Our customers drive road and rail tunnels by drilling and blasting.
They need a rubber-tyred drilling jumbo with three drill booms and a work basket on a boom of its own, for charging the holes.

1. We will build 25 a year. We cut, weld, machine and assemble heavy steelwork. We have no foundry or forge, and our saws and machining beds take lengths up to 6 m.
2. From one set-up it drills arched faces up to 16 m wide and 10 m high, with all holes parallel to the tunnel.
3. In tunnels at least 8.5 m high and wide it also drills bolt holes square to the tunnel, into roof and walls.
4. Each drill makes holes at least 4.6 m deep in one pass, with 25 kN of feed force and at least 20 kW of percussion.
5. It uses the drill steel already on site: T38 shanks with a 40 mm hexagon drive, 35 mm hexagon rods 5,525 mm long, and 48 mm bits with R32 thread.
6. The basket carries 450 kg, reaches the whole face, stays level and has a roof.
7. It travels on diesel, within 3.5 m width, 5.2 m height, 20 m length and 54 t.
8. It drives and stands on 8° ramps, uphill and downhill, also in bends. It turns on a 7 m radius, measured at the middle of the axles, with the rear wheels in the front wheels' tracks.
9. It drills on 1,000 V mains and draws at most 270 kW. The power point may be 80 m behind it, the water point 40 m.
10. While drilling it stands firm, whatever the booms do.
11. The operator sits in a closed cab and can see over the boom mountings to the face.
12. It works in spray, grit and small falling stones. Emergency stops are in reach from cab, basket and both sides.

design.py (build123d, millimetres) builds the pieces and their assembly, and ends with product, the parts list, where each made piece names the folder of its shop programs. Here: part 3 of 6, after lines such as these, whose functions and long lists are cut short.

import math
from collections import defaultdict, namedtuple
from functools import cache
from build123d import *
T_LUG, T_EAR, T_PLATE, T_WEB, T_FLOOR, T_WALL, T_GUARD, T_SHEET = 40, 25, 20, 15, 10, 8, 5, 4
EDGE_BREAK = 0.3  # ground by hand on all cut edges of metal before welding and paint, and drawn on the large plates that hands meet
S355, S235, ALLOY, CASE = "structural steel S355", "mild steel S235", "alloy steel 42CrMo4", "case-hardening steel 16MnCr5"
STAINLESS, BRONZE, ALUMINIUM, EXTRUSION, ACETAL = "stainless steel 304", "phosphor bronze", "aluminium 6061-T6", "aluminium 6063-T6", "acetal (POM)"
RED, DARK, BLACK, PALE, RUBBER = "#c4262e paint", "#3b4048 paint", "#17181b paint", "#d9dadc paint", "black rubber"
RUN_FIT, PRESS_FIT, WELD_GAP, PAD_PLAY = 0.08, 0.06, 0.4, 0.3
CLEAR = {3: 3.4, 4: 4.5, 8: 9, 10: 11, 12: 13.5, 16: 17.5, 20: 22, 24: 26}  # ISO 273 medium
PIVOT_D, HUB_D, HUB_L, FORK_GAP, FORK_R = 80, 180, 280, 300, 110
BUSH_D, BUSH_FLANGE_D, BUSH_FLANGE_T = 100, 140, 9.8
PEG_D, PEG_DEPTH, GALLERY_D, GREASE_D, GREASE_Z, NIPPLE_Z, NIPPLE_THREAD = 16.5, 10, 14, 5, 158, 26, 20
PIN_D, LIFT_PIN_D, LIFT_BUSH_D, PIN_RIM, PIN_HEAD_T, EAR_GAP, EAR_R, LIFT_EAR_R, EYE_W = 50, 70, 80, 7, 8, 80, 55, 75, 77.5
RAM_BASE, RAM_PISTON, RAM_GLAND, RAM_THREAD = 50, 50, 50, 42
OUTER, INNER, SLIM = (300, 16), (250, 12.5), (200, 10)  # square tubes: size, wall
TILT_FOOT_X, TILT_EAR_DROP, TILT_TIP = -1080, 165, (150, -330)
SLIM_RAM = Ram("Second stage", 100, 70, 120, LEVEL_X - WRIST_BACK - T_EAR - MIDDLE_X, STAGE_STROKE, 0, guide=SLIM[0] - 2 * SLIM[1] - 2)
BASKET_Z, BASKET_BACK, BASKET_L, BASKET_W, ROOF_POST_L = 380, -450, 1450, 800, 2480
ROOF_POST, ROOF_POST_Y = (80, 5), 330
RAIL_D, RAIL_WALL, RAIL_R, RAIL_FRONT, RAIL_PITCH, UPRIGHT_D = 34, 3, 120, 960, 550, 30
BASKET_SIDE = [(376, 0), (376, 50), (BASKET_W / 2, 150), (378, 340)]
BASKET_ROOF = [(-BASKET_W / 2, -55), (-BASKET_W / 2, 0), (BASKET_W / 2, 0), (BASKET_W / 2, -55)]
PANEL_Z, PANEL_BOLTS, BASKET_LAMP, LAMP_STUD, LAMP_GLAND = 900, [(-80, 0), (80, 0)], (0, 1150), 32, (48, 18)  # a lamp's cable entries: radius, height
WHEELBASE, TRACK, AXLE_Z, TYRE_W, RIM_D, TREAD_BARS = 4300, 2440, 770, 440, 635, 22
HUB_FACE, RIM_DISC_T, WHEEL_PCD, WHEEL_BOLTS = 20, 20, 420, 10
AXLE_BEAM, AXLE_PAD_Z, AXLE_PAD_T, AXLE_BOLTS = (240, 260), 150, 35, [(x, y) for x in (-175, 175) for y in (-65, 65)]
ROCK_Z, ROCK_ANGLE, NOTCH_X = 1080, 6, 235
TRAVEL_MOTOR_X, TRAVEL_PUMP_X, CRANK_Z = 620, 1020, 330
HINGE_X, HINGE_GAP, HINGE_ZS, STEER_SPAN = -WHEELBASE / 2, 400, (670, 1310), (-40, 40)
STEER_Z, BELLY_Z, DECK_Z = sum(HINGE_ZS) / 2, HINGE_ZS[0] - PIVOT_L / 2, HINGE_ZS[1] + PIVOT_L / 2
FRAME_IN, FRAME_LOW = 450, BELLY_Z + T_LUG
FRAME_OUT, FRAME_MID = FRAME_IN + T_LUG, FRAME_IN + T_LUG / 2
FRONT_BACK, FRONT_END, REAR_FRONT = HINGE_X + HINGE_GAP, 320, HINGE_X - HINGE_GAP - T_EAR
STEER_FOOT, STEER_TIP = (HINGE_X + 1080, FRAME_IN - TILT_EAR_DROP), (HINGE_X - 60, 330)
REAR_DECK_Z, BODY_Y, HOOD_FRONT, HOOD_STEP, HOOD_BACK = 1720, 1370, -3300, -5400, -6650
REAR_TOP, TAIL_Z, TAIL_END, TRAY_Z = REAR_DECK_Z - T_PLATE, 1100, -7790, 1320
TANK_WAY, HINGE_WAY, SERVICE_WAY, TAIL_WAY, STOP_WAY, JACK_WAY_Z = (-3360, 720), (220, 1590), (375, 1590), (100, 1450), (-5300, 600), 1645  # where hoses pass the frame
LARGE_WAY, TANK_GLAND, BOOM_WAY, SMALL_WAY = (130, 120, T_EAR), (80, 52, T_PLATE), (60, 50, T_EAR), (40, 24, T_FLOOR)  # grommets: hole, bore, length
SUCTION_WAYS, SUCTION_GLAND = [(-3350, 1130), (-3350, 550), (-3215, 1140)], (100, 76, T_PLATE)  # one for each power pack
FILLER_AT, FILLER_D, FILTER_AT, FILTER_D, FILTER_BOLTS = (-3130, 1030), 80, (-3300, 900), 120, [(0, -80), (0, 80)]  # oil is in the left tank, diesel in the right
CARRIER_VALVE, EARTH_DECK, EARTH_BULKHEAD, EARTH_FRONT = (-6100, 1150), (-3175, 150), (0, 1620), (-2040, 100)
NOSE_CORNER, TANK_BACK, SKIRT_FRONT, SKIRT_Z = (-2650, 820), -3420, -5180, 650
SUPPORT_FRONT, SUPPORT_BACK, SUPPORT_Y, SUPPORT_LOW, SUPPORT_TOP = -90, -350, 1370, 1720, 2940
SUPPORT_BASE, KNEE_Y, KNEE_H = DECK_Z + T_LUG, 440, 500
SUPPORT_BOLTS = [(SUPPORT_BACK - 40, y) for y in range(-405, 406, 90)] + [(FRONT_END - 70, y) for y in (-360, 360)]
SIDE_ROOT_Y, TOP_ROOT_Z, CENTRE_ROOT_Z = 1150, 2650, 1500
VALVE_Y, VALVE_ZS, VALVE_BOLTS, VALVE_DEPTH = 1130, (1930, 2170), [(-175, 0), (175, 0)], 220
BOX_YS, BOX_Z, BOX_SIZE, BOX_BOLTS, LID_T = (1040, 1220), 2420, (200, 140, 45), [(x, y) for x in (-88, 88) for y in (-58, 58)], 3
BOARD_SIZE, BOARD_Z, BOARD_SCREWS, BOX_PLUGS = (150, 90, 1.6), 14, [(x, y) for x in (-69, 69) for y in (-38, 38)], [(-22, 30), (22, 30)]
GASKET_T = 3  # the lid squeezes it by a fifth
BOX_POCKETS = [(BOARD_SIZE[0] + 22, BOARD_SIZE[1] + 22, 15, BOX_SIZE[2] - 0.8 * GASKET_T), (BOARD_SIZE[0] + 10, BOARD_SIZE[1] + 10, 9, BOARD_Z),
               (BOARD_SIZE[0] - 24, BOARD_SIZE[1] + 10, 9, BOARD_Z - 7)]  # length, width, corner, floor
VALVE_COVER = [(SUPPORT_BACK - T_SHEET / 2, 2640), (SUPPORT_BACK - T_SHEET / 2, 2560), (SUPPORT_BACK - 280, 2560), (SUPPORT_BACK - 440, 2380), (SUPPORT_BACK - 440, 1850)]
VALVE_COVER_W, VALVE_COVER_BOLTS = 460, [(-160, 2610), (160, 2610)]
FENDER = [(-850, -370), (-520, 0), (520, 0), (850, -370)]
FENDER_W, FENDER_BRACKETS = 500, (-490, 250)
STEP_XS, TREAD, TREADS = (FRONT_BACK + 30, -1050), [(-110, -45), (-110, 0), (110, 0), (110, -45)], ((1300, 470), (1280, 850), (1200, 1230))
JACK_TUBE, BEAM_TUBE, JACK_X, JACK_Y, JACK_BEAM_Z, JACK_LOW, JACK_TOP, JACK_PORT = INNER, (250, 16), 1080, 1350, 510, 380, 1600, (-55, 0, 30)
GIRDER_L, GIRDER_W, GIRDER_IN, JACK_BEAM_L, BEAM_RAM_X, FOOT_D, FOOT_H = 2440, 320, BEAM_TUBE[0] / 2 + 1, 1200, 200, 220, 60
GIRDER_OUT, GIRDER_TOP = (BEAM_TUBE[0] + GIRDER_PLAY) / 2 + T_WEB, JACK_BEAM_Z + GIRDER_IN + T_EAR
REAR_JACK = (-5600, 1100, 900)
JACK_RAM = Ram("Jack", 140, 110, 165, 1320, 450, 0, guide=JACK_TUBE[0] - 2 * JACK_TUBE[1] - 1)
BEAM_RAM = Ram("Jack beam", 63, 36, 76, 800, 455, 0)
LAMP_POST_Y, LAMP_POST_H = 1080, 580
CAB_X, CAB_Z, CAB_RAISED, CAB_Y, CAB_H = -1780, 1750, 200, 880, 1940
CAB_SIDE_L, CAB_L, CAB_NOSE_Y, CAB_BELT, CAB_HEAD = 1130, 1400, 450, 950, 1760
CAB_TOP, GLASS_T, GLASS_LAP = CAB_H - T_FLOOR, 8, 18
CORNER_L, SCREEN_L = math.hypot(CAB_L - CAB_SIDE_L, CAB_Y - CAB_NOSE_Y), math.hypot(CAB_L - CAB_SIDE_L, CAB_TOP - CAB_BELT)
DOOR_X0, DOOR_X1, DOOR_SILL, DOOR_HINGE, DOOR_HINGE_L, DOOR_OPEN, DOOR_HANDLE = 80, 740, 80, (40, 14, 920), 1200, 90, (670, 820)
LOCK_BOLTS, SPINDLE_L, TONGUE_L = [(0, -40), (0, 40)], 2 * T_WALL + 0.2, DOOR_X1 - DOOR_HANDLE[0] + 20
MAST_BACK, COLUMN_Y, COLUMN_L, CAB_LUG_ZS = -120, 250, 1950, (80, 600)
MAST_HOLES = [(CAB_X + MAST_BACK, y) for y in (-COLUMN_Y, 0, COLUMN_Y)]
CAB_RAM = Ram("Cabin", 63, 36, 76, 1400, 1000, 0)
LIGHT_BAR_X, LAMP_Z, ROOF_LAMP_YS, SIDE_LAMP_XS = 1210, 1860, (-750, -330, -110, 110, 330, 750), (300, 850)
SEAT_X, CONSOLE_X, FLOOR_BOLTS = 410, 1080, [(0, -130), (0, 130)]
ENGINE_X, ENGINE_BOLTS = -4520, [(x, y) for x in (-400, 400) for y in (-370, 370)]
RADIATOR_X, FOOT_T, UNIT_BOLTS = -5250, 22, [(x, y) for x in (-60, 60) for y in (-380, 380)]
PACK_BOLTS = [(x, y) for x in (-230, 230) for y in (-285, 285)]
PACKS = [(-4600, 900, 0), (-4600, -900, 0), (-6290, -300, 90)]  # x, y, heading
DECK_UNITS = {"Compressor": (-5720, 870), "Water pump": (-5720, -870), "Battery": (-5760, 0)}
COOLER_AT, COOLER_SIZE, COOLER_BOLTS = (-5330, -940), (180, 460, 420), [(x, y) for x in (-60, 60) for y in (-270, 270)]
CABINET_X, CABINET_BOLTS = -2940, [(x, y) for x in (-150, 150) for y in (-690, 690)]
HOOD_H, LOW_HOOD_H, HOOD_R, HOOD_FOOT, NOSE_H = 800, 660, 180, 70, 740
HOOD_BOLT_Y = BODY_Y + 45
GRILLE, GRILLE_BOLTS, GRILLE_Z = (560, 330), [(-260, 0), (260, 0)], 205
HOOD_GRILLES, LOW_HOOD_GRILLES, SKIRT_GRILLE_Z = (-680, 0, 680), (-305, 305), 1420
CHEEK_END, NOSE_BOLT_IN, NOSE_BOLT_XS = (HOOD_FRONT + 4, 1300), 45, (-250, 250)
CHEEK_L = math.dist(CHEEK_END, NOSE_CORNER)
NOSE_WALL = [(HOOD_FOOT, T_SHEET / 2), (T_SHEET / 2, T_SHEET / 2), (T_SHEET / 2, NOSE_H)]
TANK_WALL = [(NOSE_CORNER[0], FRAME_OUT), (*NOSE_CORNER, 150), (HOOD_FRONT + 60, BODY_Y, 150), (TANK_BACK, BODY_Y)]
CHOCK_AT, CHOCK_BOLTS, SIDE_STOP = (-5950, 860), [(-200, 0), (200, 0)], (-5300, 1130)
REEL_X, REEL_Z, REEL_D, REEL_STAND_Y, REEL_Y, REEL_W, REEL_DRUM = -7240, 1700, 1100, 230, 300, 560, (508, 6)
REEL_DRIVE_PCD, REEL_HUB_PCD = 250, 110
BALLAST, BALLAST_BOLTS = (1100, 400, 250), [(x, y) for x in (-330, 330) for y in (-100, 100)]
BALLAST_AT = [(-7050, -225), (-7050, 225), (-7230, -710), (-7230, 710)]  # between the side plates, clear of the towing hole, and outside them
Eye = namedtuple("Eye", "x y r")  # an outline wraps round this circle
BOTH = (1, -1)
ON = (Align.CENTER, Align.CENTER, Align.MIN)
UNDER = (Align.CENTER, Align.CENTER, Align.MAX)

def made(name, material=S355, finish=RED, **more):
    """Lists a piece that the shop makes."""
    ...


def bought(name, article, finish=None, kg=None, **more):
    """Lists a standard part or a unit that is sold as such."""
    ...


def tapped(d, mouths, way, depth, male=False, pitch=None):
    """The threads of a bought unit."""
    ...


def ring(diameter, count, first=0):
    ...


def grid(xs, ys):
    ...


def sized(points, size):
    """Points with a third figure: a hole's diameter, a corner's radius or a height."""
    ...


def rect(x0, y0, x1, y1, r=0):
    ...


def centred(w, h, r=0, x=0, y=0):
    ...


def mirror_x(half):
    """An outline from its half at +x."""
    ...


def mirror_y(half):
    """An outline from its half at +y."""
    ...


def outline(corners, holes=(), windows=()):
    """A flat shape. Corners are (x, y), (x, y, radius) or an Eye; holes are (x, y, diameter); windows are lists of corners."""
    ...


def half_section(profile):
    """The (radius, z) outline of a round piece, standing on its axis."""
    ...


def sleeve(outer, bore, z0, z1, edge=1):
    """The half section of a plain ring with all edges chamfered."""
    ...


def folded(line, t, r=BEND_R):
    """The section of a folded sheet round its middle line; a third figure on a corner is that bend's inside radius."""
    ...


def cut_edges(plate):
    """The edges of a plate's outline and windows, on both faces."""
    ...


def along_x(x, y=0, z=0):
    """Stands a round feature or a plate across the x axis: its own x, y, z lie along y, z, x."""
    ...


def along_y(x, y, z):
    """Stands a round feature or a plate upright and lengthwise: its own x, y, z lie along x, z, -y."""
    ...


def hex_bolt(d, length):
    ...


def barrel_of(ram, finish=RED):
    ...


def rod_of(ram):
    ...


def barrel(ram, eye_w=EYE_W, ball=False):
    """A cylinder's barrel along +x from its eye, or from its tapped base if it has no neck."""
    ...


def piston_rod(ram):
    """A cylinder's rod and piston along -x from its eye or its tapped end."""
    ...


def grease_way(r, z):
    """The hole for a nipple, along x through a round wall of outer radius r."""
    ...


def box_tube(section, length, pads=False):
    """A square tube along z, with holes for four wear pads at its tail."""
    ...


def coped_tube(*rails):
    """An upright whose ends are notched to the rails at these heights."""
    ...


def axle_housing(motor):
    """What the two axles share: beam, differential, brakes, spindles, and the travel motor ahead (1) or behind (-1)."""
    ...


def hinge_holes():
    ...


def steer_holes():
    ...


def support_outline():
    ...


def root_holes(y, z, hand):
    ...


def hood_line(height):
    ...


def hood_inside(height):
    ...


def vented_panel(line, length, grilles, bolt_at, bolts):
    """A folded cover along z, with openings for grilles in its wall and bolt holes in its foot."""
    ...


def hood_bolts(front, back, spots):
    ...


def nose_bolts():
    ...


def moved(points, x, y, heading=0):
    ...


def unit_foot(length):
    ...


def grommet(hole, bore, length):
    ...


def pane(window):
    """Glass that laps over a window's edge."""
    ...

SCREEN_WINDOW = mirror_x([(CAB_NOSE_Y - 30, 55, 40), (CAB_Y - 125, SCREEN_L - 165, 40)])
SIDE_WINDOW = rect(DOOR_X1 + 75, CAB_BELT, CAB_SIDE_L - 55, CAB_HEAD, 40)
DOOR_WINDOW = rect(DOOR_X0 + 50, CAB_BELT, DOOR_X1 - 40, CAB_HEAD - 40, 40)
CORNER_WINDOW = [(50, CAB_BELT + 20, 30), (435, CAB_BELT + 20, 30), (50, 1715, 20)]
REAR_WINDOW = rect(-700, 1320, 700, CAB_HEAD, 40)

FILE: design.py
@bought("Second stage barrel", **barrel_of(SLIM_RAM))
def make_second_stage_barrel():
    return barrel(SLIM_RAM)


@bought("Second stage rod", **rod_of(SLIM_RAM))
def make_second_stage_rod():
    return piston_rod(SLIM_RAM)


@made("Basket keel")
def make_basket_keel():
    corners = [(-150, BASKET_Z), Eye(0, 0, 125), Eye(*TILT_TIP, EAR_R), (330, 60, 150), (850, BASKET_Z - 40), (850, BASKET_Z)]
    with BuildPart() as p:
        extrude(outline(corners, [(0, 0, HUB_D + WELD_GAP), (*TILT_TIP, PIN_D)], [[(-60, 310, 25), (250, 110, 40), (600, 310, 25)]]), amount=T_EAR / 2, both=True)
    return p.part


@made("Basket floor")
def make_basket_floor():
    with BuildPart() as p:
        extrude(outline(centred(BASKET_L + 20, BASKET_W - 20, 10), sized(grid((-500, -250, 0, 250, 500), (-200, 200)), 20)), amount=T_FLOOR / 2, both=True)
    return p.part


@made("Basket side", S235)
def make_basket_side():
    with BuildPart() as p:
        extrude(folded(BASKET_SIDE, T_SHEET), amount=BASKET_L / 2, both=True)
    return p.part


@made("Toe board", S235)
def make_toe_board():
    with BuildPart() as p:
        extrude(outline(rect(-370, 0, 370, 180)), amount=T_SHEET / 2, both=True)
    return p.part


@made("Basket back", S235)
def make_basket_back():
    with BuildPart() as p:
        extrude(outline(mirror_x([(ROOF_POST_Y - ROOF_POST[0] / 2, 0), (ROOF_POST_Y - ROOF_POST[0] / 2, 1250)]), [*sized([(y, PANEL_Z) for y, _ in PANEL_BOLTS], CLEAR[8]), (*BASKET_LAMP, CLEAR[12])]), amount=T_GUARD / 2, both=True)
    return p.part


@made("Roof post", S235)
def make_roof_post():
    return box_tube(ROOF_POST, ROOF_POST_L)


@made("Basket roof", S235)
def make_basket_roof():
    with BuildPart() as p:
        extrude(folded(BASKET_ROOF, T_SHEET), amount=BASKET_L / 2, both=True)
        chamfer(cut_edges(p) + list(p.edges().filter_by(Axis.Z).group_by(Axis.Y)[0]), EDGE_BREAK)
    return p.part


@made("Roof bracket", S235)
def make_roof_bracket():
    with BuildPart() as p:
        extrude(outline([(0, 0), (0, -280), (420, -200, 60), (560, -50, 60), (1300, -40), (1300, 0)], windows=[[(50, -50, 20), (50, -215, 20), (380, -150, 20), (470, -50, 20)]]), amount=T_WALL / 2, both=True)
    return p.part


@made("Basket rail", S235)
def make_basket_rail():
    back = BASKET_BACK + ROOF_POST[0]
    with BuildPart() as p:
        with BuildLine():
            FilletPolyline((back, -ROOF_POST_Y), (RAIL_FRONT, -ROOF_POST_Y), (RAIL_FRONT, ROOF_POST_Y), (back, ROOF_POST_Y), radius=RAIL_R)
        with BuildSketch(Plane((back, -ROOF_POST_Y, 0), z_dir=(1, 0, 0))):
            Circle(RAIL_D / 2)
            Circle(RAIL_D / 2 - RAIL_WALL, mode=Mode.SUBTRACT)
        sweep()
    return p.part


@made("Low upright", S235)
def make_low_upright():
    return coped_tube(RAIL_PITCH)


@made("High upright", S235)
def make_high_upright():
    return coped_tube(0, RAIL_PITCH)


@bought("Basket panel", "joystick control panel with emergency stop, CANopen, 24 V 3 W", "#d9a521 paint", 5, threads=tapped(8, sized(PANEL_BOLTS, 0), (0, 0, 1), 18))
def make_basket_panel():
    with BuildPart() as p:
        extrude(outline(centred(320, 180, 15)), amount=140)
        with Locations(*[along_y(x, 90, 75) for x in (-100, -20, 100)]):
            Cylinder(18, 70, align=UNDER)
        with Locations(*PANEL_BOLTS):
            Cylinder(4, 18, align=ON, mode=Mode.SUBTRACT)
    return p.part


@bought("Lamp", "LED work lamp 24 V 50 W, IP69K, M12 stud", "#f4f6f8 paint", 1.2, threads=tapped(12, [(0, 0, 0)], (0, 0, -1), LAMP_STUD, True))
def make_lamp():
    with BuildPart() as p:
        revolve(half_section([(0, -LAMP_STUD), (6, -LAMP_STUD), (6, 0), (35, 0), (62, 35, 10), (62, 70), (55, 70), (55, 66), (0, 66)]))
    return p.part


@bought("Stop button", "emergency stop button, two breaking contacts, 24 V 4 A, M20 bush", "#e0a800 plastic", 0.2, threads=tapped(20, [(0, 0, 0)], (0, 0, -1), 24, True))
def make_stop_button():
    with BuildPart() as p:
        revolve(half_section([(0, -24), (10, -24), (10, 0), (32, 0), (32, 8), (14, 12), (14, 24), (22, 24), (22, 38, 6), (0, 38)]))
    return p.part


# ==== Wheels and drive line
AXLE_UNIT = "hydraulic piston motor 160 cm3, 420 bar, on a planetary drive axle, 72 : 1, with spring-applied wet disc brakes"
WHEEL_UNIT = "wheel with rock tyre 16.00-25"


@bought("Front axle", AXLE_UNIT, BLACK, 1150)
def make_front_axle():
    with BuildPart() as p:
        add(axle_housing(-1))
        for side in BOTH:
            extrude(Pos(0, side * FRAME_MID, AXLE_PAD_Z) * outline(centred(420, 200, 20), sized(AXLE_BOLTS, CLEAR[24])), amount=-AXLE_PAD_T)
    return p.part


@bought("Rear axle", AXLE_UNIT, BLACK, 1150, threads=[thread for d, x, depth in ((16, 0, 50), (10, -NIPPLE_Z, NIPPLE_THREAD)) for thread in tapped(d, [(x, 0, ROCK_Z - AXLE_Z + HUB_D / 2)], (0, 0, -1), depth)])
def make_rear_axle():
    with BuildPart() as p:
        add(axle_housing(1))
        extrude(Plane.YZ * outline([(-120, 100), (120, 100), Eye(0, ROCK_Z - AXLE_Z, HUB_D / 2)], [(0, ROCK_Z - AXLE_Z, PIVOT_D)]), amount=HUB_L / 2, both=True)
        with Locations((0, 0, ROCK_Z - AXLE_Z)):
            Cylinder(8, HUB_D / 2, align=ON, mode=Mode.SUBTRACT)
            add(grease_way(HUB_D / 2, NIPPLE_Z), rotation=(0, -90, 0), mode=Mode.SUBTRACT)
    return p.part


@bought("Wheel hub", AXLE_UNIT, "#8d949c paint", 230, threads=tapped(20, sized(ring(WHEEL_PCD, WHEEL_BOLTS), HUB_FACE), (0, 0, -1), 42))
def make_wheel_hub():
    with BuildPart() as p:
        revolve(half_section([(0, 0.2), (100.1, 0.2), (100.1, -180), (205, -180), (205, -40), (240, -40), (240, HUB_FACE), (170, HUB_FACE), (170, 160, 20), (70, 160), (65, 180), (0, 180)]))
        with Locations(*sized(ring(WHEEL_PCD, WHEEL_BOLTS), HUB_FACE)):
            Cylinder(10, 42, align=UNDER, mode=Mode.SUBTRACT)
    return p.part


@bought("Rim", WHEEL_UNIT, "#8d949c paint")
def make_rim():  # 25 inch rim
    r = RIM_D / 2
    with BuildPart() as p:
        revolve(half_section([*mirror_y([(r - 14, 165), (r + 50, 165, 6), (r + 50, 145), (r, 145)]), (r - 14, HUB_FACE), (170.3, HUB_FACE), (170.3, HUB_FACE + RIM_DISC_T), (r - 14, HUB_FACE + RIM_DISC_T)]))
        with Locations(*ring(WHEEL_PCD, WHEEL_BOLTS)):
            Hole(CLEAR[20] / 2)
    return p.part


@bought("Tyre", WHEEL_UNIT, RUBBER, 290, material="rubber NR")
def make_tyre():
    r, w = RIM_D / 2, TYRE_W / 2
    with BuildPart() as p:
        revolve(half_section(mirror_y([(r, 145), (r + 52, 145), (r + 130, w, 100), (AXLE_Z - 8, w, 50), (AXLE_Z, 80)])))
        revolve(half_section(mirror_y([(r, 105), (r + 60, 105), (r + 145, w - 40, 70), (AXLE_Z - 90, w - 40, 70)])), mode=Mode.SUBTRACT)
        for side in BOTH:
            with PolarLocations(AXLE_Z, TREAD_BARS, (2 + side) * 90 / TREAD_BARS), Locations(Pos(0, 0, side * 150) * Rot(side * 20, 0, 0)):
                Box(76, 62, 230, mode=Mode.SUBTRACT)
    return p.part


@bought("Engine", "diesel engine 170 kW with fan, alternator, exhaust cleaner, travel pump 420 bar, and work pump 210 bar with steering valve", DARK, 850)
def make_engine():
    with BuildPart() as p:
        extrude(Plane.YZ * outline(mirror_x([(170, FOOT_T), (270, 240, 30), (270, 440, 30), (170, 520, 30), (170, 800, 30), (110, 880, 30)])), amount=520, both=True)
        for x in (ENGINE_BOLTS[0][0], ENGINE_BOLTS[-1][0]):
            extrude(outline(centred(120, 810, 10, x), [(u, v, CLEAR[16]) for u, v in ENGINE_BOLTS if u == x]), amount=FOOT_T)
        with Locations(along_x(0, 215, 780), along_x(0, -215, 760)):
            Cylinder(110, 620)
        with Locations(along_x(-520, 0, 480)):
            Cylinder(290, 70, align=UNDER)
        revolve(along_x(0, 0, CRANK_Z) * half_section([(0, 500), (240, 500), (240, 600), (130, 680), (130, 900), (80, 900), (80, TRAVEL_PUMP_X), (0, TRAVEL_PUMP_X)]), Axis((0, 0, CRANK_Z), (1, 0, 0)))
    return p.part


# ==== Front frame and boom support


@made("Front side plate")
def make_front_side_plate():
    top, seat = DECK_Z - T_LUG, AXLE_Z + AXLE_PAD_Z + T_EAR
    corners = [(FRONT_BACK, FRAME_LOW), (-NOTCH_X, FRAME_LOW, 40), (-NOTCH_X, seat, 20), (NOTCH_X, seat, 20), (NOTCH_X, FRAME_LOW, 40), (FRONT_END, FRAME_LOW), (FRONT_END, top), (FRONT_BACK, top)]
    with BuildPart() as p:
        extrude(outline(corners), amount=T_LUG / 2, both=True)
    return p.part


@made("Belly plate")
def make_belly_plate():
    with BuildPart() as p:
        extrude(outline([Eye(HINGE_X, 0, FORK_R), *mirror_y([(FRONT_BACK - 40, -FRAME_OUT, 30), (-TRAVEL_MOTOR_X - 60, -FRAME_OUT)])], hinge_holes() + steer_holes()), amount=T_LUG / 2, both=True)
    return p.part


@made("Front deck")
def make_front_deck():
    with BuildPart() as p:
        extrude(outline([Eye(HINGE_X, 0, FORK_R), *mirror_y([(FRONT_BACK - 40, -FRAME_OUT, 30), (FRONT_END, -FRAME_OUT)])], [(HINGE_X, 0, BUSH_D), *sized(MAST_HOLES, CLEAR[24]), *steer_holes(), *sized(SUPPORT_BOLTS, 24), (*EARTH_FRONT, 10)]), amount=T_LUG / 2, both=True)
    return p.part


@made("Hinge lug")
def make_hinge_lug():
    with BuildPart() as p:
        extrude(outline([Eye(HINGE_X, 0, FORK_R), *mirror_y([(FRONT_BACK - 40, -FRAME_IN + 10, 30), (FRONT_BACK, -FRAME_IN + 10)])], hinge_holes()), amount=T_LUG / 2, both=True)
    return p.part


@made("Front bulkhead")
def make_front_bulkhead():
    with BuildPart() as p:
        extrude(outline(rect(-FRAME_IN, FRAME_LOW, FRAME_IN, DECK_Z - T_LUG), windows=[centred(820, 220, 40, 0, STEER_Z)]), amount=T_EAR / 2, both=True)
    return p.part


@made("Front plate")
def make_front_plate():
    with BuildPart() as p:
        extrude(outline(mirror_x([(560, 380, 30), (560, CENTRE_ROOT_Z + 290, 40)]), root_holes(0, CENTRE_ROOT_Z, 1)), amount=T_LUG / 2, both=True)
    return p.part


@made("Axle seat")
def make_axle_seat():
    with BuildPart() as p:
        extrude(outline(centred(420, 200, 20), sized(AXLE_BOLTS, 24)), amount=T_EAR / 2, both=True)
    return p.part


@made("Jack arm")
def make_jack_arm():  # its end meets the girder's web and reaches round both flanges
    edge, tongue, flange, relief = JACK_X - GIRDER_W / 2, GIRDER_IN - 3, GIRDER_IN + T_EAR, 6
    end = mirror_y([(edge - 20, -flange - 40), (JACK_X, -flange - 10), (JACK_X, -flange), (edge + relief, -flange), (edge, -flange - relief), (edge - relief, -flange),
                    (edge - relief, -tongue), (JACK_X - GIRDER_OUT, -tongue)])
    with BuildPart() as p:
        extrude(outline([(FRONT_END + T_LUG, FRAME_LOW), *moved(end, 0, JACK_BEAM_Z), (FRONT_END + T_LUG, 1080)]), amount=T_LUG / 2, both=True)
    return p.part


@made("Deck rib")
def make_deck_rib():  # takes the pull of the support's bolts to the side plates
    with BuildPart() as p:
        extrude(outline(rect(-FRAME_IN, DECK_Z - T_LUG - 400, FRAME_IN, DECK_Z - T_LUG)), amount=T_LUG / 2, both=True)
    return p.part


@made("Support foot")
def make_support_foot():
    with BuildPart() as p:
        extrude(outline(rect(SUPPORT_BACK - 90, -FRAME_OUT, FRONT_END - 10, FRAME_OUT, 20), sized(SUPPORT_BOLTS, CLEAR[24])), amount=T_LUG / 2, both=True)
    return p.part


@made("Support knee")
def make_support_knee():
    with BuildPart() as p:
        extrude(outline([(SUPPORT_FRONT, 0), (FRONT_END - 25, 0), (FRONT_END - 25, 40), (SUPPORT_FRONT + 40, KNEE_H), (SUPPORT_FRONT, KNEE_H)]), amount=T_LUG / 2, both=True)
    return p.part


@made("Support tie")
def make_support_tie():
    with BuildPart() as p:
        extrude(outline(rect(SUPPORT_BACK + T_EAR, 0, SUPPORT_FRONT - T_LUG, KNEE_H)), amount=T_LUG / 2, both=True)
    return p.part


@made("Support front")
def make_support_front():
    with BuildPart() as p:
        extrude(outline(support_outline(), root_holes(-SIDE_ROOT_Y, TOP_ROOT_Z, 1) + root_holes(0, TOP_ROOT_Z, 1) + root_holes(SIDE_ROOT_Y, TOP_ROOT_Z, -1)), amount=T_LUG / 2, both=True)
        chamfer(cut_edges(p), EDGE_BREAK)
    return p.part


@made("Support back")
def make_support_back():
    holes = [(VALVE_Y + y, z, 16) for z in VALVE_ZS for y, _ in VALVE_BOLTS] + [(at + y, BOX_Z + z, 8) for at in BOX_YS for z, y in BOX_BOLTS] + [(VALVE_Y + y, z, 10) for y, z in VALVE_COVER_BOLTS]
    with BuildPart() as p:
        extrude(outline(support_outline(), mirror_x(holes), [centred(440, 700, 120, y, 2330) for y in (-560, 0, 560)]), amount=T_EAR / 2, both=True)
        chamfer(cut_edges(p), EDGE_BREAK)
    return p.part


@made("Support web")
def make_support_web():
    with BuildPart() as p:
        extrude(outline(rect(SUPPORT_BACK + T_EAR, SUPPORT_LOW + 30, SUPPORT_FRONT - T_LUG, SUPPORT_TOP - 2 * T_PLATE)), amount=T_PLATE / 2, both=True)
    return p.part


@made("Support top")
def make_support_top():
    with BuildPart() as p:
        extrude(outline(rect(SUPPORT_BACK + T_EAR, 20 - SUPPORT_Y, SUPPORT_FRONT - T_LUG, SUPPORT_Y - 20)), amount=T_PLATE / 2, both=True)
    return p.part


# ==== Fenders, steps and jacks


@made("Fender", S235, PALE)
def make_fender():
    with BuildPart() as p:
        extrude(folded(FENDER, T_GUARD), amount=FENDER_W / 2, both=True)
    return p.part


@made("Rear fender", S235, PALE)
def make_rear_fender():
    with BuildPart() as p:
        extrude(folded(FENDER, T_WALL, 2 * T_WALL), amount=FENDER_W / 2, both=True)
    return p.part


@made("Fender bracket")
def make_fender_bracket():
    with BuildPart() as p:
        extrude(outline([(FRAME_OUT, 1180), (940, 1590, 60), (1420, 1640), (1420, REAR_TOP - T_GUARD), (940, REAR_TOP - T_GUARD, 60), (FRAME_OUT, DECK_Z - T_LUG)]), amount=T_WEB / 2, both=True)
    return p.part


@made("Step stringer")
def make_step_stringer():
    with BuildPart() as p:
        extrude(outline([(FRAME_OUT, 1150), (1000, 950, 100), (1150, 400, 30), (1430, 400, 30), (1430, 1250, 80), (1150, DECK_Z - T_LUG, 80), (FRAME_OUT, DECK_Z - T_LUG)]), amount=T_WEB / 2, both=True)
    return p.part


@made("Tread", S235, BLACK)
def make_tread():
    with BuildPart() as p:
        extrude(folded(TREAD, T_GUARD), amount=(STEP_XS[1] - STEP_XS[0] - T_WEB) / 2, both=True)
        with Locations(along_y(0, 0, 0)), GridLocations(90, 100, 2, 6):
            Cylinder(20, 2 * T_GUARD, mode=Mode.SUBTRACT)
    return p.part


@made("Girder flange")
def make_girder_flange():
    with BuildPart() as p:
        extrude(outline(centred(GIRDER_W, GIRDER_L, 10)), amount=T_EAR / 2, both=True)
    return p.part


@made("Girder web")
def make_girder_web():
    with BuildPart() as p:
        extrude(outline(centred(GIRDER_L, 2 * GIRDER_IN)), amount=T_WEB / 2, both=True)
    return p.part


@made("Jack beam")
def make_jack_beam():
    return box_tube(BEAM_TUBE, JACK_BEAM_L)


@made("Jack housing")
def make_jack_housing():
    return box_tube(JACK_TUBE, JACK_TOP - JACK_LOW)


@made("Jack stub")
def make_jack_stub():
    return box_tube(SLIM, REAR_JACK[1] - JACK_TUBE[0] / 2 - FRAME_OUT - T_PLATE)


@made("Jack spreader")
def make_jack_spreader():
    return box_tube(SLIM, 2 * FRAME_IN)  # carries the rear jacks' moment across the frame


@made("Jack doubler")
def make_jack_doubler():
    with BuildPart() as p:
        extrude(outline(centred(340, 340, 30)), amount=T_PLATE / 2, both=True)
    return p.part


@made("Jack cap")
def make_jack_cap():
    with BuildPart() as p:
        extrude(outline(centred(JACK_TUBE[0], JACK_TUBE[0], 2 * JACK_TUBE[1]), [(0, 0, CLEAR[24]), JACK_PORT]), amount=T_EAR / 2, both=True)
    return p.part


@made("Jack bracket")
def make_jack_bracket():
    with BuildPart() as p:
        extrude(outline([(JACK_TUBE[0] / 2, -85), Eye(BEAM_RAM_X, 0, 45), (JACK_TUBE[0] / 2, 85)], [(BEAM_RAM_X, 0, CLEAR[24])]), amount=T_EAR / 2, both=True)
    return p.part


@made("Girder bracket")
def make_girder_bracket():
    with BuildPart() as p:
        extrude(outline([(GIRDER_OUT, -85), Eye(BEAM_RAM_X, 0, 45), (GIRDER_OUT, 85)], [(BEAM_RAM_X, 0, CLEAR[24])]), amount=T_EAR / 2, both=True)
    return p.part


@made("Jack foot", finish=BLACK)
def make_jack_foot():
    with BuildPart() as p:
        revolve(half_section([(CLEAR[24] / 2, 0), (60, 0), (FOOT_D / 2, -35), (FOOT_D / 2, 2 - FOOT_H), (FOOT_D / 2 - 2, -FOOT_H), (30, -FOOT_H), (30, -T_EAR), (CLEAR[24] / 2, -T_EAR)]))
    return p.part


@bought("Jack barrel", **barrel_of(JACK_RAM), kg=90)
def make_jack_barrel():
    r, end = JACK_RAM.barrel / 2, JACK_TOP - JACK_LOW
    bottom = end - RAM_GLAND - RAM_PISTON - JACK_RAM.stroke
    with BuildPart() as p:
        revolve(outline([(RAM_THREAD, 0), (RAM_THREAD, 12), (0, 12), (0, r), (end - RAM_GLAND, r), (end - RAM_GLAND, JACK_RAM.bore / 2), (bottom, JACK_RAM.bore / 2), (bottom, 0)]), Axis.X)
        extrude(along_x(end) * outline(centred(JACK_RAM.guide, JACK_RAM.guide, 30), [(0, 0, JACK_RAM.rod + 0.2)]), amount=-RAM_GLAND)
    return p.part


@bought("Jack rod", **rod_of(JACK_RAM))
def make_jack_rod():
    return piston_rod(JACK_RAM._replace(closed=JACK_RAM.closed - JACK_TOP + JACK_LOW + RAM_BASE + RAM_GLAND + RAM_PISTON + JACK_RAM.stroke))


@bought("Jack beam barrel", **barrel_of(BEAM_RAM))
def make_jack_beam_barrel():
    return barrel(BEAM_RAM)


@bought("Jack beam rod", **rod_of(BEAM_RAM))
def make_jack_beam_rod():
    return piston_rod(BEAM_RAM)


@made("Lamp post")
def make_lamp_post():
    with BuildPart() as p:
        extrude(outline([(-110, 0), (110, 0), Eye(0, LAMP_POST_H, 80)], [(0, LAMP_POST_H, CLEAR[12])]), amount=T_WEB / 2, both=True)
    return p.part

# ==== Rear frame


@made("Rear side plate")
def make_rear_side_plate():
    lean = math.radians(ROCK_ANGLE)
    stop = ROCK_Z + (AXLE_Z + AXLE_BEAM[1] / 2 - ROCK_Z + FRAME_OUT * math.sin(lean)) / math.cos(lean)
    notch = moved([(-NOTCH_X, FRAME_LOW), (-NOTCH_X, stop), (NOTCH_X, stop), (NOTCH_X, FRAME_LOW)], -WHEELBASE, 0)
    corners = [(REAR_FRONT, FRAME_LOW), (REAR_FRONT, REAR_TOP), (HOOD_BACK, REAR_TOP), (HOOD_BACK, TAIL_Z), (TAIL_END, TAIL_Z), (TAIL_END, 850), (-6300, FRAME_LOW, 300), *sized(notch, 40)]
    with BuildPart() as p:
        extrude(outline(corners, [*sized(moved(VALVE_BOLTS, *CARRIER_VALVE), 16), (REAR_JACK[0] + JACK_PORT[0], JACK_WAY_Z, SMALL_WAY[0])]), amount=T_LUG / 2, both=True)
        chamfer(cut_edges(p), EDGE_BREAK)
    return p.part


@made("Rear bulkhead")
def make_rear_bulkhead():
    with BuildPart() as p:
        extrude(outline(rect(-FRAME_OUT, FRAME_LOW, FRAME_OUT, REAR_TOP), [(0, STEER_Z, 260), (*EARTH_BULKHEAD, 10), *mirror_x(sized([HINGE_WAY, SERVICE_WAY], LARGE_WAY[0]))]), amount=T_EAR / 2, both=True)
    return p.part


@made("Hinge tongue")
def make_hinge_tongue():
    with BuildPart() as p:
        extrude(outline([Eye(0, 0, 135), *mirror_y([(40 - HINGE_GAP, FRAME_IN, 30), (-HINGE_GAP, FRAME_IN)])], [(0, 0, HUB_D + WELD_GAP)]), amount=T_EAR / 2, both=True)
    return p.part


@made("Steering ear")
def make_steering_ear():
    with BuildPart() as p:
        extrude(outline([(HINGE_X - HINGE_GAP, 190), Eye(*STEER_TIP, EAR_R), (HINGE_X - HINGE_GAP, FRAME_IN)], [(*STEER_TIP, PIN_D)]), amount=T_EAR / 2, both=True)
    return p.part


@made("Axle carrier")
def make_axle_carrier():
    with BuildPart() as p:
        extrude(outline(rect(-FRAME_IN, -FORK_R, FRAME_IN, TRAY_Z - T_PLATE - ROCK_Z), [(0, 0, BUSH_D)]), amount=T_LUG / 2, both=True)
    return p.part


@made("Engine tray")
def make_engine_tray():
    with BuildPart() as p:
        extrude(outline(rect(HOOD_STEP - 50, -FRAME_IN, -4020, FRAME_IN), [(-WHEELBASE, 0, 120), *sized(moved(ENGINE_BOLTS, ENGINE_X, 0) + moved(UNIT_BOLTS, RADIATOR_X, 0), 16)]), amount=T_PLATE / 2, both=True)
    return p.part


@made("Rear deck")
def make_rear_deck():
    edge = BODY_Y + HOOD_FOOT
    units = moved(CABINET_BOLTS, CABINET_X, 0) + [b for at in PACKS for b in moved(PACK_BOLTS, *at)] + [b for at in DECK_UNITS.values() for b in moved(UNIT_BOLTS, *at)] + moved(COOLER_BOLTS, *COOLER_AT)
    covers = hood_bolts(HOOD_FRONT, HOOD_STEP, HOOD_GRILLES) + hood_bolts(HOOD_STEP, HOOD_BACK, LOW_HOOD_GRILLES) + nose_bolts()
    ways = [(*FILTER_AT, FILTER_D), *sized(SUCTION_WAYS, SUCTION_GLAND[0]), *mirror_y([(*TANK_WAY, TANK_GLAND[0]), (*FILLER_AT, FILLER_D), (*STOP_WAY, SMALL_WAY[0]), (*REAR_JACK[:2], 60)])]
    corners = mirror_y([(REAR_FRONT, NOSE_CORNER[1] + 50, 60), (HOOD_FRONT + 60, edge, 150), (HOOD_BACK, edge, 20)])
    with BuildPart() as p:
        extrude(outline(corners, sized(units, 16) + sized([*covers, *moved(FILTER_BOLTS, *FILTER_AT), EARTH_DECK], 10) + ways, [rect(HOOD_STEP - 30, -430, HOOD_FRONT + 100, 430, 40)]), amount=T_PLATE / 2, both=True)
        chamfer(cut_edges(p), EDGE_BREAK)
    return p.part


@made("Rear wall")
def make_rear_wall():
    with BuildPart() as p:
        extrude(outline(mirror_x([(FRAME_OUT, TAIL_Z + T_LUG), (FRAME_OUT, SKIRT_Z), (BODY_Y, SKIRT_Z), (BODY_Y, REAR_TOP)]), mirror_x([(*TAIL_WAY, LARGE_WAY[0])])), amount=T_WEB / 2, both=True)
    return p.part


@made("Tail deck")
def make_tail_deck():
    with BuildPart() as p:
        extrude(outline(mirror_y([(HOOD_BACK - T_WEB, 930), (TAIL_END, 930)]), sized([b for at in BALLAST_AT for b in moved(BALLAST_BOLTS, *at)], CLEAR[24])), amount=T_LUG / 2, both=True)
    return p.part


@made("Bumper")
def make_bumper():
    with BuildPart() as p:
        extrude(outline(rect(-960, 820, 960, TAIL_Z + 60, 60), [(0, 950, 110)]), amount=T_LUG / 2, both=True)
        chamfer(cut_edges(p), EDGE_BREAK)
    return p.part


@made("Counterweight", finish=BLACK)
def make_counterweight():  # hangs under the tail deck
    with BuildPart() as p:
        Box(*BALLAST, align=UNDER)
        with Locations(*BALLAST_BOLTS):
            Cylinder(12, 50, align=UNDER, mode=Mode.SUBTRACT)
    return p.part


@made("Tank wall", S235)
def make_tank_wall():
    with BuildPart() as p:
        extrude(folded(TANK_WALL, T_WEB), amount=(REAR_TOP - FRAME_LOW - T_WEB) / 2, both=True)
    return p.part


@made("Tank back")
def make_tank_back():
    with BuildPart() as p:
        extrude(outline(rect(FRAME_OUT, FRAME_LOW + T_WEB, BODY_Y + T_WEB / 2, REAR_TOP)), amount=T_WEB / 2, both=True)
    return p.part


@made("Tank floor")
def make_tank_floor():
    with BuildPart() as p:
        extrude(outline([(NOSE_CORNER[0] + 25, FRAME_OUT), (NOSE_CORNER[0] + 25, NOSE_CORNER[1] + 10, 150), (HOOD_FRONT + 70, BODY_Y + 25, 150), (TANK_BACK - T_WEB, BODY_Y + 25), (TANK_BACK - T_WEB, FRAME_OUT)]), amount=T_WEB / 2, both=True)
    return p.part


@made("Skirt", S235)
def make_skirt():
    middles = [((HOOD_STEP + HOOD_BACK) / 2 + x, SKIRT_GRILLE_Z) for x in LOW_HOOD_GRILLES]
    holes = sized([b for at in middles for b in moved(GRILLE_BOLTS, *at)], 8) + sized(moved(CHOCK_BOLTS, *CHOCK_AT), 8) + [(*SIDE_STOP, CLEAR[20])]
    with BuildPart() as p:
        extrude(outline(rect(HOOD_BACK, SKIRT_Z, SKIRT_FRONT, REAR_TOP), holes, [centred(GRILLE[0] - 80, GRILLE[1] - 50, 20, *at) for at in middles]), amount=T_WALL / 2, both=True)
    return p.part


@bought("Wheel chock", "wheel chock DIN 76051 with holder", "#e3c53a plastic", 9, material="HDPE")
def make_wheel_chock():
    with BuildPart() as p:
        extrude(outline(centred(480, 340, 20), sized(CHOCK_BOLTS, CLEAR[8])), amount=T_WEB)
        extrude(outline([(-165, -150, 10), (165, -150, 10), (165, 150, 10), (90, 150, 10), (0, -30, 200), (-165, -110, 10)]), amount=100)
    return p.part


@bought("Large grommet", "push-in rubber grommet for a 130 hole", RUBBER, material="rubber NBR")
def make_large_grommet():
    return grommet(*LARGE_WAY)


@bought("Tank gland", "push-in rubber tank gland for an 80 hole", RUBBER, material="rubber NBR")
def make_tank_gland():
    return grommet(*TANK_GLAND)


@bought("Suction gland", "push-in rubber tank gland for a 100 hole", RUBBER, material="rubber NBR")
def make_suction_gland():
    return grommet(*SUCTION_GLAND)


@bought("Boom grommet", "push-in rubber grommet for a 60 hole", RUBBER, material="rubber NBR")
def make_boom_grommet():
    return grommet(*BOOM_WAY)


@bought("Small grommet", "push-in rubber grommet for a 40 hole", RUBBER, material="rubber NBR")
def make_small_grommet():
    return grommet(*SMALL_WAY)


@bought("Filler", "weld-on filler neck with strainer and breather cap", "zinc steel", 1.5)
def make_filler():
    r = FILLER_D / 2
    with BuildPart() as p:
        revolve(half_section([(r, 0), (r + 30, 0), (r + 30, T_GUARD), (r + 5, T_GUARD), (r + 5, 90), (r + 14, 90), (r + 14, 130, 8), (0, 130), (0, 110), (r, 110)]))
    return p.part


@bought("Return filter", "tank-top return filter, 600 l/min, with its flange seal", BLACK, 9)
def make_return_filter():
    r = FILTER_D / 2 - 1
    with BuildPart() as p:
        revolve(half_section([(0, -400), (r, -400, 20), (r, 120, 10), (0, 120)]))
        extrude(outline(centred(140, 200, 50), sized(FILTER_BOLTS, CLEAR[10])), amount=T_FLOOR)
    return p.part


# ==== Engine house


@made("Hood half", S235)
def make_hood_half():
    return vented_panel(hood_line(HOOD_H), HOOD_FRONT - HOOD_STEP, HOOD_GRILLES, HOOD_BOLT_Y, HOOD_GRILLES)


@made("Low hood half", S235)
def make_low_hood_half():
    return vented_panel(hood_line(LOW_HOOD_H), HOOD_STEP - HOOD_BACK - 4, LOW_HOOD_GRILLES, HOOD_BOLT_Y, LOW_HOOD_GRILLES)


@made("Hood arch", S235)
def make_hood_arch():
    with BuildPart() as p:
        extrude(outline(hood_inside(HOOD_H) + mirror_x([(BODY_Y - 80, 0), (BODY_Y - 80, LOW_HOOD_H - 30, 150)])[::-1]), amount=T_WALL / 2, both=True)
    return p.part


@made("Hood back", S235)
def make_hood_back():
    with BuildPart() as p:
        extrude(outline(hood_inside(LOW_HOOD_H), windows=[centred(500, 30, 12, y, z) for y in (-900, -300, 300, 900) for z in range(200, 500, 70)]), amount=T_WALL / 2, both=True)
        chamfer(cut_edges(p), EDGE_BREAK)
    return p.part


@made("Cowl front", S235)
def make_cowl_front():
    return vented_panel(NOSE_WALL, 2 * NOSE_CORNER[1], LOW_HOOD_GRILLES, NOSE_BOLT_IN, NOSE_BOLT_XS)


@made("Cowl cheek", S235)
def make_cowl_cheek():
    return vented_panel(NOSE_WALL, CHEEK_L, (0,), NOSE_BOLT_IN, NOSE_BOLT_XS)


@made("Cowl top", S235)
def make_cowl_top():
    with BuildPart() as p:
        extrude(outline(mirror_y([(NOSE_CORNER[0] + 5, NOSE_CORNER[1] + 3, 5), (HOOD_FRONT + 2, CHEEK_END[1] + 8, 2)])), amount=T_SHEET / 2, both=True)
    return p.part


@made("Grille", S235, BLACK)
def make_grille():
    with BuildPart() as p:
        extrude(outline(centred(*GRILLE, 20), sized(GRILLE_BOLTS, CLEAR[8]), [centred(GRILLE[0] - 110, 14, 6, 0, z) for z in range(-120, 121, 40)]), amount=T_SHEET / 2, both=True)
        chamfer(cut_edges(p), EDGE_BREAK)
    return p.part


@made("Nut strip", S235)
def make_nut_strip():
    with BuildPart() as p:
        extrude(outline(centred(30, 120, 6), [(0, 0, 8)]), amount=T_FLOOR / 2, both=True)
    return p.part


@bought("Radiator", "radiator and oil cooler pack, 200 kW", BLACK, 140)
def make_radiator():
    with BuildPart() as p:
        extrude(unit_foot(200), amount=FOOT_T)
        extrude(Plane.YZ * outline(rect(-340, 10, 340, 950, 8)), amount=90, both=True)
    return p.part


@bought("Oil cooler", "water-cooled plate oil cooler, 150 kW, 700 l/min, 30 bar", "stainless steel", 70)
def make_oil_cooler():  # cools while the rig drills and the engine's fan stands still
    length, width, height = COOLER_SIZE
    with BuildPart() as p:
        extrude(outline(centred(length, 2 * COOLER_BOLTS[1][1] + 60, 10), sized(COOLER_BOLTS, CLEAR[16])), amount=FOOT_T)
        extrude(outline(centred(length, width, 20)), amount=height)
    return p.part


@bought("Power pack", "power pack: induction motor 1000 V 90 kW with power-limited piston pump 235 bar and gear pump", "#3d5a78 paint", 950)
def make_power_pack():
    with BuildPart() as p:
        extrude(outline(centred(560, 630, 15), sized(PACK_BOLTS, CLEAR[16])), amount=FOOT_T)
        Box(480, 300, 120, align=ON)
        revolve(along_x(0, 0, 280) * half_section([(0, -560), (225, -560, 40), (225, -360), (245, -360), (245, 400), (260, 400), (260, 430), (130, 600), (130, 850, 20), (80, 850), (80, 1000), (0, 1000)]), Axis((0, 0, 280), (1, 0, 0)))
        with Locations((150, 0, 500)):
            Box(240, 240, 90, align=ON)
    return p.part


@bought("Compressor", "screw compressor 2.4 m3/min, 8 bar, motor 1000 V 15 kW", "#3d5a78 paint", 230)
def make_compressor():
    with BuildPart() as p:
        extrude(unit_foot(420), amount=FOOT_T)
        extrude(outline(centred(400, 680, 40)), amount=480)
    return p.part


@bought("Water pump", "water booster pump 330 l/min, 22 bar, motor 1000 V 18 kW", "#3d5a78 paint", 190)
def make_water_pump():
    with BuildPart() as p:
        extrude(unit_foot(300), amount=FOOT_T)
        Box(160, 560, 120, align=ON)
        revolve(along_y(0, 0, 200) * half_section([(0, -340), (160, -340, 30), (160, 60), (110, 100), (110, 340), (0, 340)]), Axis((0, 0, 200), (0, 1, 0)))
    return p.part


@bought("Battery", "battery box 24 V 180 Ah with main switch and fuse", BLACK, 105)
def make_battery():
    with BuildPart() as p:
        extrude(unit_foot(320), amount=FOOT_T)
        extrude(outline(centred(300, 660, 15)), amount=280)
    return p.part


@bought("Main cabinet", "switch cabinet 1000 V 270 kW: breaker, contactors with motor protection, safety relay, earth leakage monitor, fused supply 24 V 80 A", PALE, 650)
def make_main_cabinet():
    with BuildPart() as p:
        extrude(outline(centred(420, 1440, 10), sized(CABINET_BOLTS, CLEAR[16])), amount=FOOT_T)
        extrude(outline(centred(400, 1300, 15)), amount=690)
    return p.part


# ==== Reels


@made("Reel stand")
def make_reel_stand():
    with BuildPart() as p:
        extrude(outline([(-380, TAIL_Z + T_LUG - REEL_Z), (380, TAIL_Z + T_LUG - REEL_Z), Eye(0, 0, 165)], [(0, 0, 201), *sized(ring(REEL_DRIVE_PCD, 4, 45), 16)]), amount=T_EAR / 2, both=True)
    return p.part


@made("Reel flange", S235)
def make_reel_flange():
    with BuildPart() as p:
        with BuildSketch():
            Circle(REEL_D / 2)
            Circle(200, mode=Mode.SUBTRACT)
            with PolarLocations(0, 10):
                add(outline(mirror_y([(290, 65, 20), (485, 130, 20)])), mode=Mode.SUBTRACT)
        extrude(amount=T_WALL / 2, both=True)
    return p.part


@made("Reel drum", S235)
def make_reel_drum():
    with BuildPart() as p:
        Cylinder(REEL_DRUM[0] / 2, REEL_W, align=ON)
        Hole(REEL_DRUM[0] / 2 - REEL_DRUM[1])
    return p.part


@made("Reel disc")
def make_reel_disc():
    with BuildPart() as p:
        Cylinder(240, T_PLATE)
        Hole(33)
        with Locations(*ring(REEL_HUB_PCD, 4)):
            Hole(CLEAR[16] / 2)
    return p.part

REEL_UNIT = "hydraulic gear motor 1.5 kNm with brake and rotary feed-through"


@bought("Reel motor", REEL_UNIT, BLACK, 48)
def make_reel_motor():
    with BuildPart() as p:
        revolve(half_section([(0, -220), (100, -220, 15), (100, 0), (148, 0), (148, T_WEB), (40.1, T_WEB), (40.1, -120), (0, -120)]))
        with Locations(*ring(REEL_DRIVE_PCD, 4, 45)):
            Hole(CLEAR[16] / 2)
    return p.part


@bought("Reel shaft", REEL_UNIT, "steel", threads=tapped(16, sized(ring(REEL_HUB_PCD, 4), 0), (0, 0, -1), 26))
def make_reel_shaft():
    back = REEL_STAND_Y + T_EAR / 2 + T_WEB - REEL_Y + 0.2
    with BuildPart() as p:
        revolve(half_section([(0, back - 135), (40, back - 135), (40, back), (80, back), (80, 0), (0, 0)]))
        with Locations(*ring(REEL_HUB_PCD, 4)):
            Cylinder(8, 26, align=UNDER, mode=Mode.SUBTRACT)
    return p.part


@bought("Trailing cable", "trailing cable 3 x 70 + 3 x 16 mm2, 1000 V, 100 m", RUBBER, 480, material="rubber CR")
def make_trailing_cable():
    with BuildPart() as p:
        revolve(sleeve(920, REEL_DRUM[0], 0, REEL_W, 20))
    return p.part


# ==== Valves and controls


@bought("Valve block", "proportional valve block, ten sections, CANopen, 24 V 4 A, 250 bar", DARK, 60)
def make_valve_block():
    with BuildPart() as p:
        extrude(outline(centred(400, 150, 10), sized(VALVE_BOLTS, CLEAR[16])), amount=FOOT_T)
        Box(290, 130, VALVE_DEPTH, align=ON)
        with Locations((0, 60, 90)), GridLocations(29, 0, 10, 1):
            Box(25, 70, 90)
    return p.part


@made("Valve cover", S235, DARK)
def make_valve_cover():
    with BuildPart() as p:
        extrude(folded(VALVE_COVER, T_SHEET), amount=VALVE_COVER_W / 2, both=True)
        with Locations(*[along_x(SUPPORT_BACK, z, y) for y, z in VALVE_COVER_BOLTS]):
            Cylinder(CLEAR[10] / 2, 3 * T_SHEET, mode=Mode.SUBTRACT)
    return p.part


@made("Control box", ALUMINIUM, "aluminium")
def make_control_box():
    length, width, height = BOX_SIZE
    with BuildPart() as p:
        extrude(outline(centred(length, width, 10), sized(BOX_BOLTS, CLEAR[8])), amount=height)
        for *size, floor in BOX_POCKETS:
            extrude(Pos(0, 0, floor) * outline(centred(*size)), amount=height, mode=Mode.SUBTRACT)
        with Locations(*sized(BOARD_SCREWS, BOARD_Z)):
            Cylinder(1.5, 10, align=UNDER, mode=Mode.SUBTRACT)
        with Locations(along_x(length / 2)), Locations(*BOX_PLUGS):
            Cylinder(10, 22, align=UNDER, mode=Mode.SUBTRACT)
    return p.part


@made("Control box lid", "aluminium 5052-H32", "aluminium")
def make_control_box_lid():
    with BuildPart() as p:
        extrude(outline(centred(*BOX_SIZE[:2], 10), sized(BOX_BOLTS, CLEAR[8])), amount=LID_T / 2, both=True)
    return p.part


@made("Box gasket", "rubber NBR", RUBBER)
def make_box_gasket():
    length, width, corner, _ = BOX_POCKETS[0]
    with BuildPart() as p:
        extrude(outline(centred(length - 1, width - 1, corner - 0.5), windows=[centred(length - 11, width - 11, corner - 5.5)]), amount=GASKET_T / 2, both=True)
    return p.part


@made("Control board", "FR4", "green plastic")
def make_control_board():
    with BuildPart() as p:
        extrude(outline(centred(*BOARD_SIZE[:2]), sized(BOARD_SCREWS, 3.2)), amount=BOARD_SIZE[2])
    return p.part


@bought("Box socket", "keyed panel socket, 12 poles, 24 V 8 A, IP67, M20 bush", "black plastic", threads=tapped(20, [(0, 0, 0)], (0, 0, -1), 14, True))
def make_box_socket():
    with BuildPart() as p:
        revolve(half_section([(0, -14), (10, -14), (10, 0), (14, 0), (14, 6), (11, 6), (11, 22), (0, 22)]))
    return p.part


@bought("Earth stud", "earth stud M10 with nut and cable lug", "brass", threads=tapped(10, [(0, 0, 0)], (0, 0, -1), 15, True))
def make_earth_stud():
    with BuildPart() as p:
        add(hex_bolt(10, 15))
        Cylinder(5, 25, align=ON)
    return p.part


@bought("Bolt M8x65", "ISO4017 M8x65")
def make_bolt_m8x65():
    return hex_bolt(8, 65)


@bought("Bolt M3x8", "ISO4762 M3x8")
def make_bolt_m3x8():
    with BuildPart() as p:
        Cylinder(2.75, 3, align=ON)
        Cylinder(1.5, 8, align=UNDER)
    return p.part


# ==== Cabin


@made("Cabin floor", S235, DARK)
def make_cabin_floor():
    with BuildPart() as p:
        extrude(outline(mirror_y([(-18, CAB_Y + 18, 10), (CAB_SIDE_L + 10, CAB_Y + 18, 10), (CAB_L + 18, CAB_NOSE_Y + 5, 10)]), sized(moved(FLOOR_BOLTS, SEAT_X, 0) + moved(FLOOR_BOLTS, CONSOLE_X, 0), CLEAR[16]) + [(CONSOLE_X, 0, SMALL_WAY[0])]), amount=T_FLOOR / 2, both=True)
    return p.part


@made("Cabin roof", finish=PALE)
def make_cabin_roof():
    with BuildPart() as p:
        extrude(outline(mirror_y([(-30, CAB_Y + 80, 60), (LIGHT_BAR_X + 90, CAB_Y + 80, 120)])), amount=T_FLOOR / 2, both=True)
        chamfer(cut_edges(p), EDGE_BREAK)
    return p.part


@made("Cabin side", S235, DARK)
def make_cabin_side():
    with BuildPart() as p:
        extrude(outline(rect(0, T_FLOOR, CAB_SIDE_L, CAB_TOP), [(x, LAMP_Z, CLEAR[12]) for x in SIDE_LAMP_XS], [rect(DOOR_X0, DOOR_SILL, DOOR_X1, CAB_HEAD, 40), SIDE_WINDOW]), amount=T_WALL / 2, both=True)
    return p.part


@made("Cabin back", S235, DARK)
def make_cabin_back():
    with BuildPart() as p:
        extrude(outline(rect(-CAB_Y - T_WALL, T_FLOOR, CAB_Y + T_WALL, CAB_TOP), windows=[REAR_WINDOW]), amount=T_WALL / 2, both=True)
    return p.part


@made("Cabin corner", S235, DARK)
def make_cabin_corner():
    with BuildPart() as p:
        extrude(outline([(0, T_FLOOR), (CORNER_L, T_FLOOR), (CORNER_L, CAB_BELT), (0, CAB_TOP, 3)], windows=[CORNER_WINDOW]), amount=T_WALL / 2, both=True)
    return p.part


@made("Cabin front", S235, DARK)
def make_cabin_front():
    with BuildPart() as p:
        extrude(outline(rect(-CAB_NOSE_Y, T_FLOOR, CAB_NOSE_Y, CAB_BELT)), amount=T_WALL / 2, both=True)
    return p.part


@made("Screen frame", S235, DARK)
def make_screen_frame():
    with BuildPart() as p:
        extrude(outline(mirror_x([(CAB_NOSE_Y, 0), (CAB_Y - 1, SCREEN_L - 2.3)]), windows=[SCREEN_WINDOW]), amount=T_WALL / 2, both=True)
    return p.part


@made("Light bar", S235, DARK)
def make_light_bar():
    with BuildPart() as p:
        extrude(outline(mirror_x([(CAB_Y - 30, LAMP_Z - 65, 20), (CAB_Y - 30, CAB_TOP)]), [(y, LAMP_Z, CLEAR[12]) for y in ROOF_LAMP_YS]), amount=T_FLOOR / 2, both=True)
    return p.part


@made("Door", S235, DARK)
def make_door():
    with BuildPart() as p:
        extrude(outline(rect(DOOR_X0 - 20, DOOR_SILL - 20, DOOR_X1 + 20, CAB_HEAD + 20, 50), [(*DOOR_HANDLE, CLEAR[20]), *sized(moved(LOCK_BOLTS, *DOOR_HANDLE), 8)], [DOOR_WINDOW]), amount=T_WALL / 2, both=True)
    return p.part


@made("Cabin spine", finish=DARK)
def make_cabin_spine():
    with BuildPart() as p:
        extrude(outline(rect(-380, T_FLOOR + 20, 380, 1250, 20), windows=[centred(480, 300, 60, 0, z) for z in (340, 880)]), amount=T_PLATE / 2, both=True)
    return p.part


@made("Cabin lug", finish=DARK)
def make_cabin_lug():
    with BuildPart() as p:
        extrude(outline(mirror_y([(-T_WALL - T_PLATE, 340), (MAST_BACK - 85, 340, 80)]), [(MAST_BACK, 0, 110), *sized(grid((MAST_BACK,), (-COLUMN_Y, COLUMN_Y)), BUSH_D)]), amount=T_LUG / 2, both=True)
    return p.part


@made("Cabin bracket", finish=DARK)
def make_cabin_bracket():
    with BuildPart() as p:
        extrude(outline([(-T_WALL - T_PLATE, -200), (-T_WALL - T_PLATE, 200), Eye(MAST_BACK, 0, 50)], [(MAST_BACK, 0, CLEAR[24])]), amount=T_EAR / 2, both=True)
    return p.part


@made("Cabin column", "hardened shaft steel", "chrome")
def make_cabin_column():
    with BuildPart() as p:
        Cylinder((PIVOT_D - RUN_FIT) / 2, COLUMN_L, align=ON)
        Cylinder(12, 50, align=ON, mode=Mode.SUBTRACT)
    return p.part


@bought("Cabin barrel", **barrel_of(CAB_RAM))
def make_cabin_barrel():
    return barrel(CAB_RAM)


@bought("Cabin rod", **rod_of(CAB_RAM))
def make_cabin_rod():
    return piston_rod(CAB_RAM)


@bought("Windscreen", "laminated glass 8 mm, windscreen", "clear", material="glass")
def make_windscreen():
    return pane(SCREEN_WINDOW)


@bought("Side glass", "laminated glass 8 mm, side", "clear", material="glass")
def make_side_glass():
    return pane(SIDE_WINDOW)


@bought("Door glass", "laminated glass 8 mm, door", "clear", material="glass")
def make_door_glass():
    return pane(DOOR_WINDOW)


@bought("Corner glass", "laminated glass 8 mm, corner", "clear", material="glass")
def make_corner_glass():
    return pane(CORNER_WINDOW)


@bought("Rear glass", "laminated glass 8 mm, rear", "clear", material="glass")
def make_rear_glass():
    return pane(REAR_WINDOW)

HINGE_UNIT = "weld-on torque hinge with 90 degree stop"


@bought("Hinge post", HINGE_UNIT, DARK)
def make_hinge_post():
    with BuildPart() as p:
        Cylinder(6, DOOR_HINGE_L + 20)
        with Locations(*[(0, 0, side * (DOOR_HINGE_L / 2 + 30.2)) for side in BOTH]):
            Box(24, 2 * DOOR_HINGE[1], 60)
        for side in BOTH:  # the stop
            extrude(Plane.YZ * outline([(y, side * (DOOR_HINGE_L / 2 + 0.2 + z)) for y, z in ((0, 0), (13, 0), (13, -40), (36, -40), (36, 30), (14, 60), (0, 60))]), amount=-12)
    return p.part


@bought("Hinge leaf", HINGE_UNIT, DARK)
def make_hinge_leaf():
    with BuildPart() as p:
        with Locations((22, T_WALL - DOOR_HINGE[1] + 3)):
            Box(44, 6, DOOR_HINGE_L)
        Cylinder(12, DOOR_HINGE_L)
        Hole(6.1)
    return p.part

LOCK_UNIT = "quarter-turn cab door latch with detents and inside lever"


@bought("Door lock", LOCK_UNIT, BLACK)
def make_door_lock():
    with BuildPart() as p:
        extrude(outline(centred(50, 110, 20), [(0, 0, 18.2), *sized(LOCK_BOLTS, CLEAR[8])]), amount=12)
    return p.part


@bought("Door handle", LOCK_UNIT, BLACK, threads=tapped(8, [(0, 0, -SPINDLE_L)], (0, 0, 1), 18))
def make_door_handle():
    with BuildPart() as p:
        revolve(half_section([(4, -SPINDLE_L), (9, -SPINDLE_L), (9, 12.2), (18, 12.2), (18, 40), (0, 40), (0, 18 - SPINDLE_L), (4, 18 - SPINDLE_L)]))
        extrude(Pos(0, 0, 30) * outline([Eye(0, 0, 15), Eye(-130, 0, 10)]), amount=16)
    return p.part


@bought("Door tongue", LOCK_UNIT, "zinc steel")
def make_door_tongue():  # catches behind the door frame; its tail is the inside lever
    with BuildPart() as p:
        extrude(outline([Eye(TONGUE_L - 15, 0, 15), Eye(-120, 0, 12)], [(0, 0, CLEAR[8])]), amount=-T_WALL)
    return p.part


@bought("Seat", "operator's seat with suspension and belt", "black plastic", 38, threads=tapped(16, sized(FLOOR_BOLTS, 0), (0, 0, 1), 36))
def make_seat():
    with BuildPart() as p:
        extrude(outline(centred(340, 340, 30)), amount=380)
        extrude(Plane.XZ * outline([(-210, 370, 30), (260, 370, 40), (260, 490, 50), (-110, 470, 40), (-170, 1200, 40), (-270, 1200, 40)]), amount=250, both=True)
        with Locations(*FLOOR_BOLTS):
            Cylinder(8, 36, align=ON, mode=Mode.SUBTRACT)
    return p.part
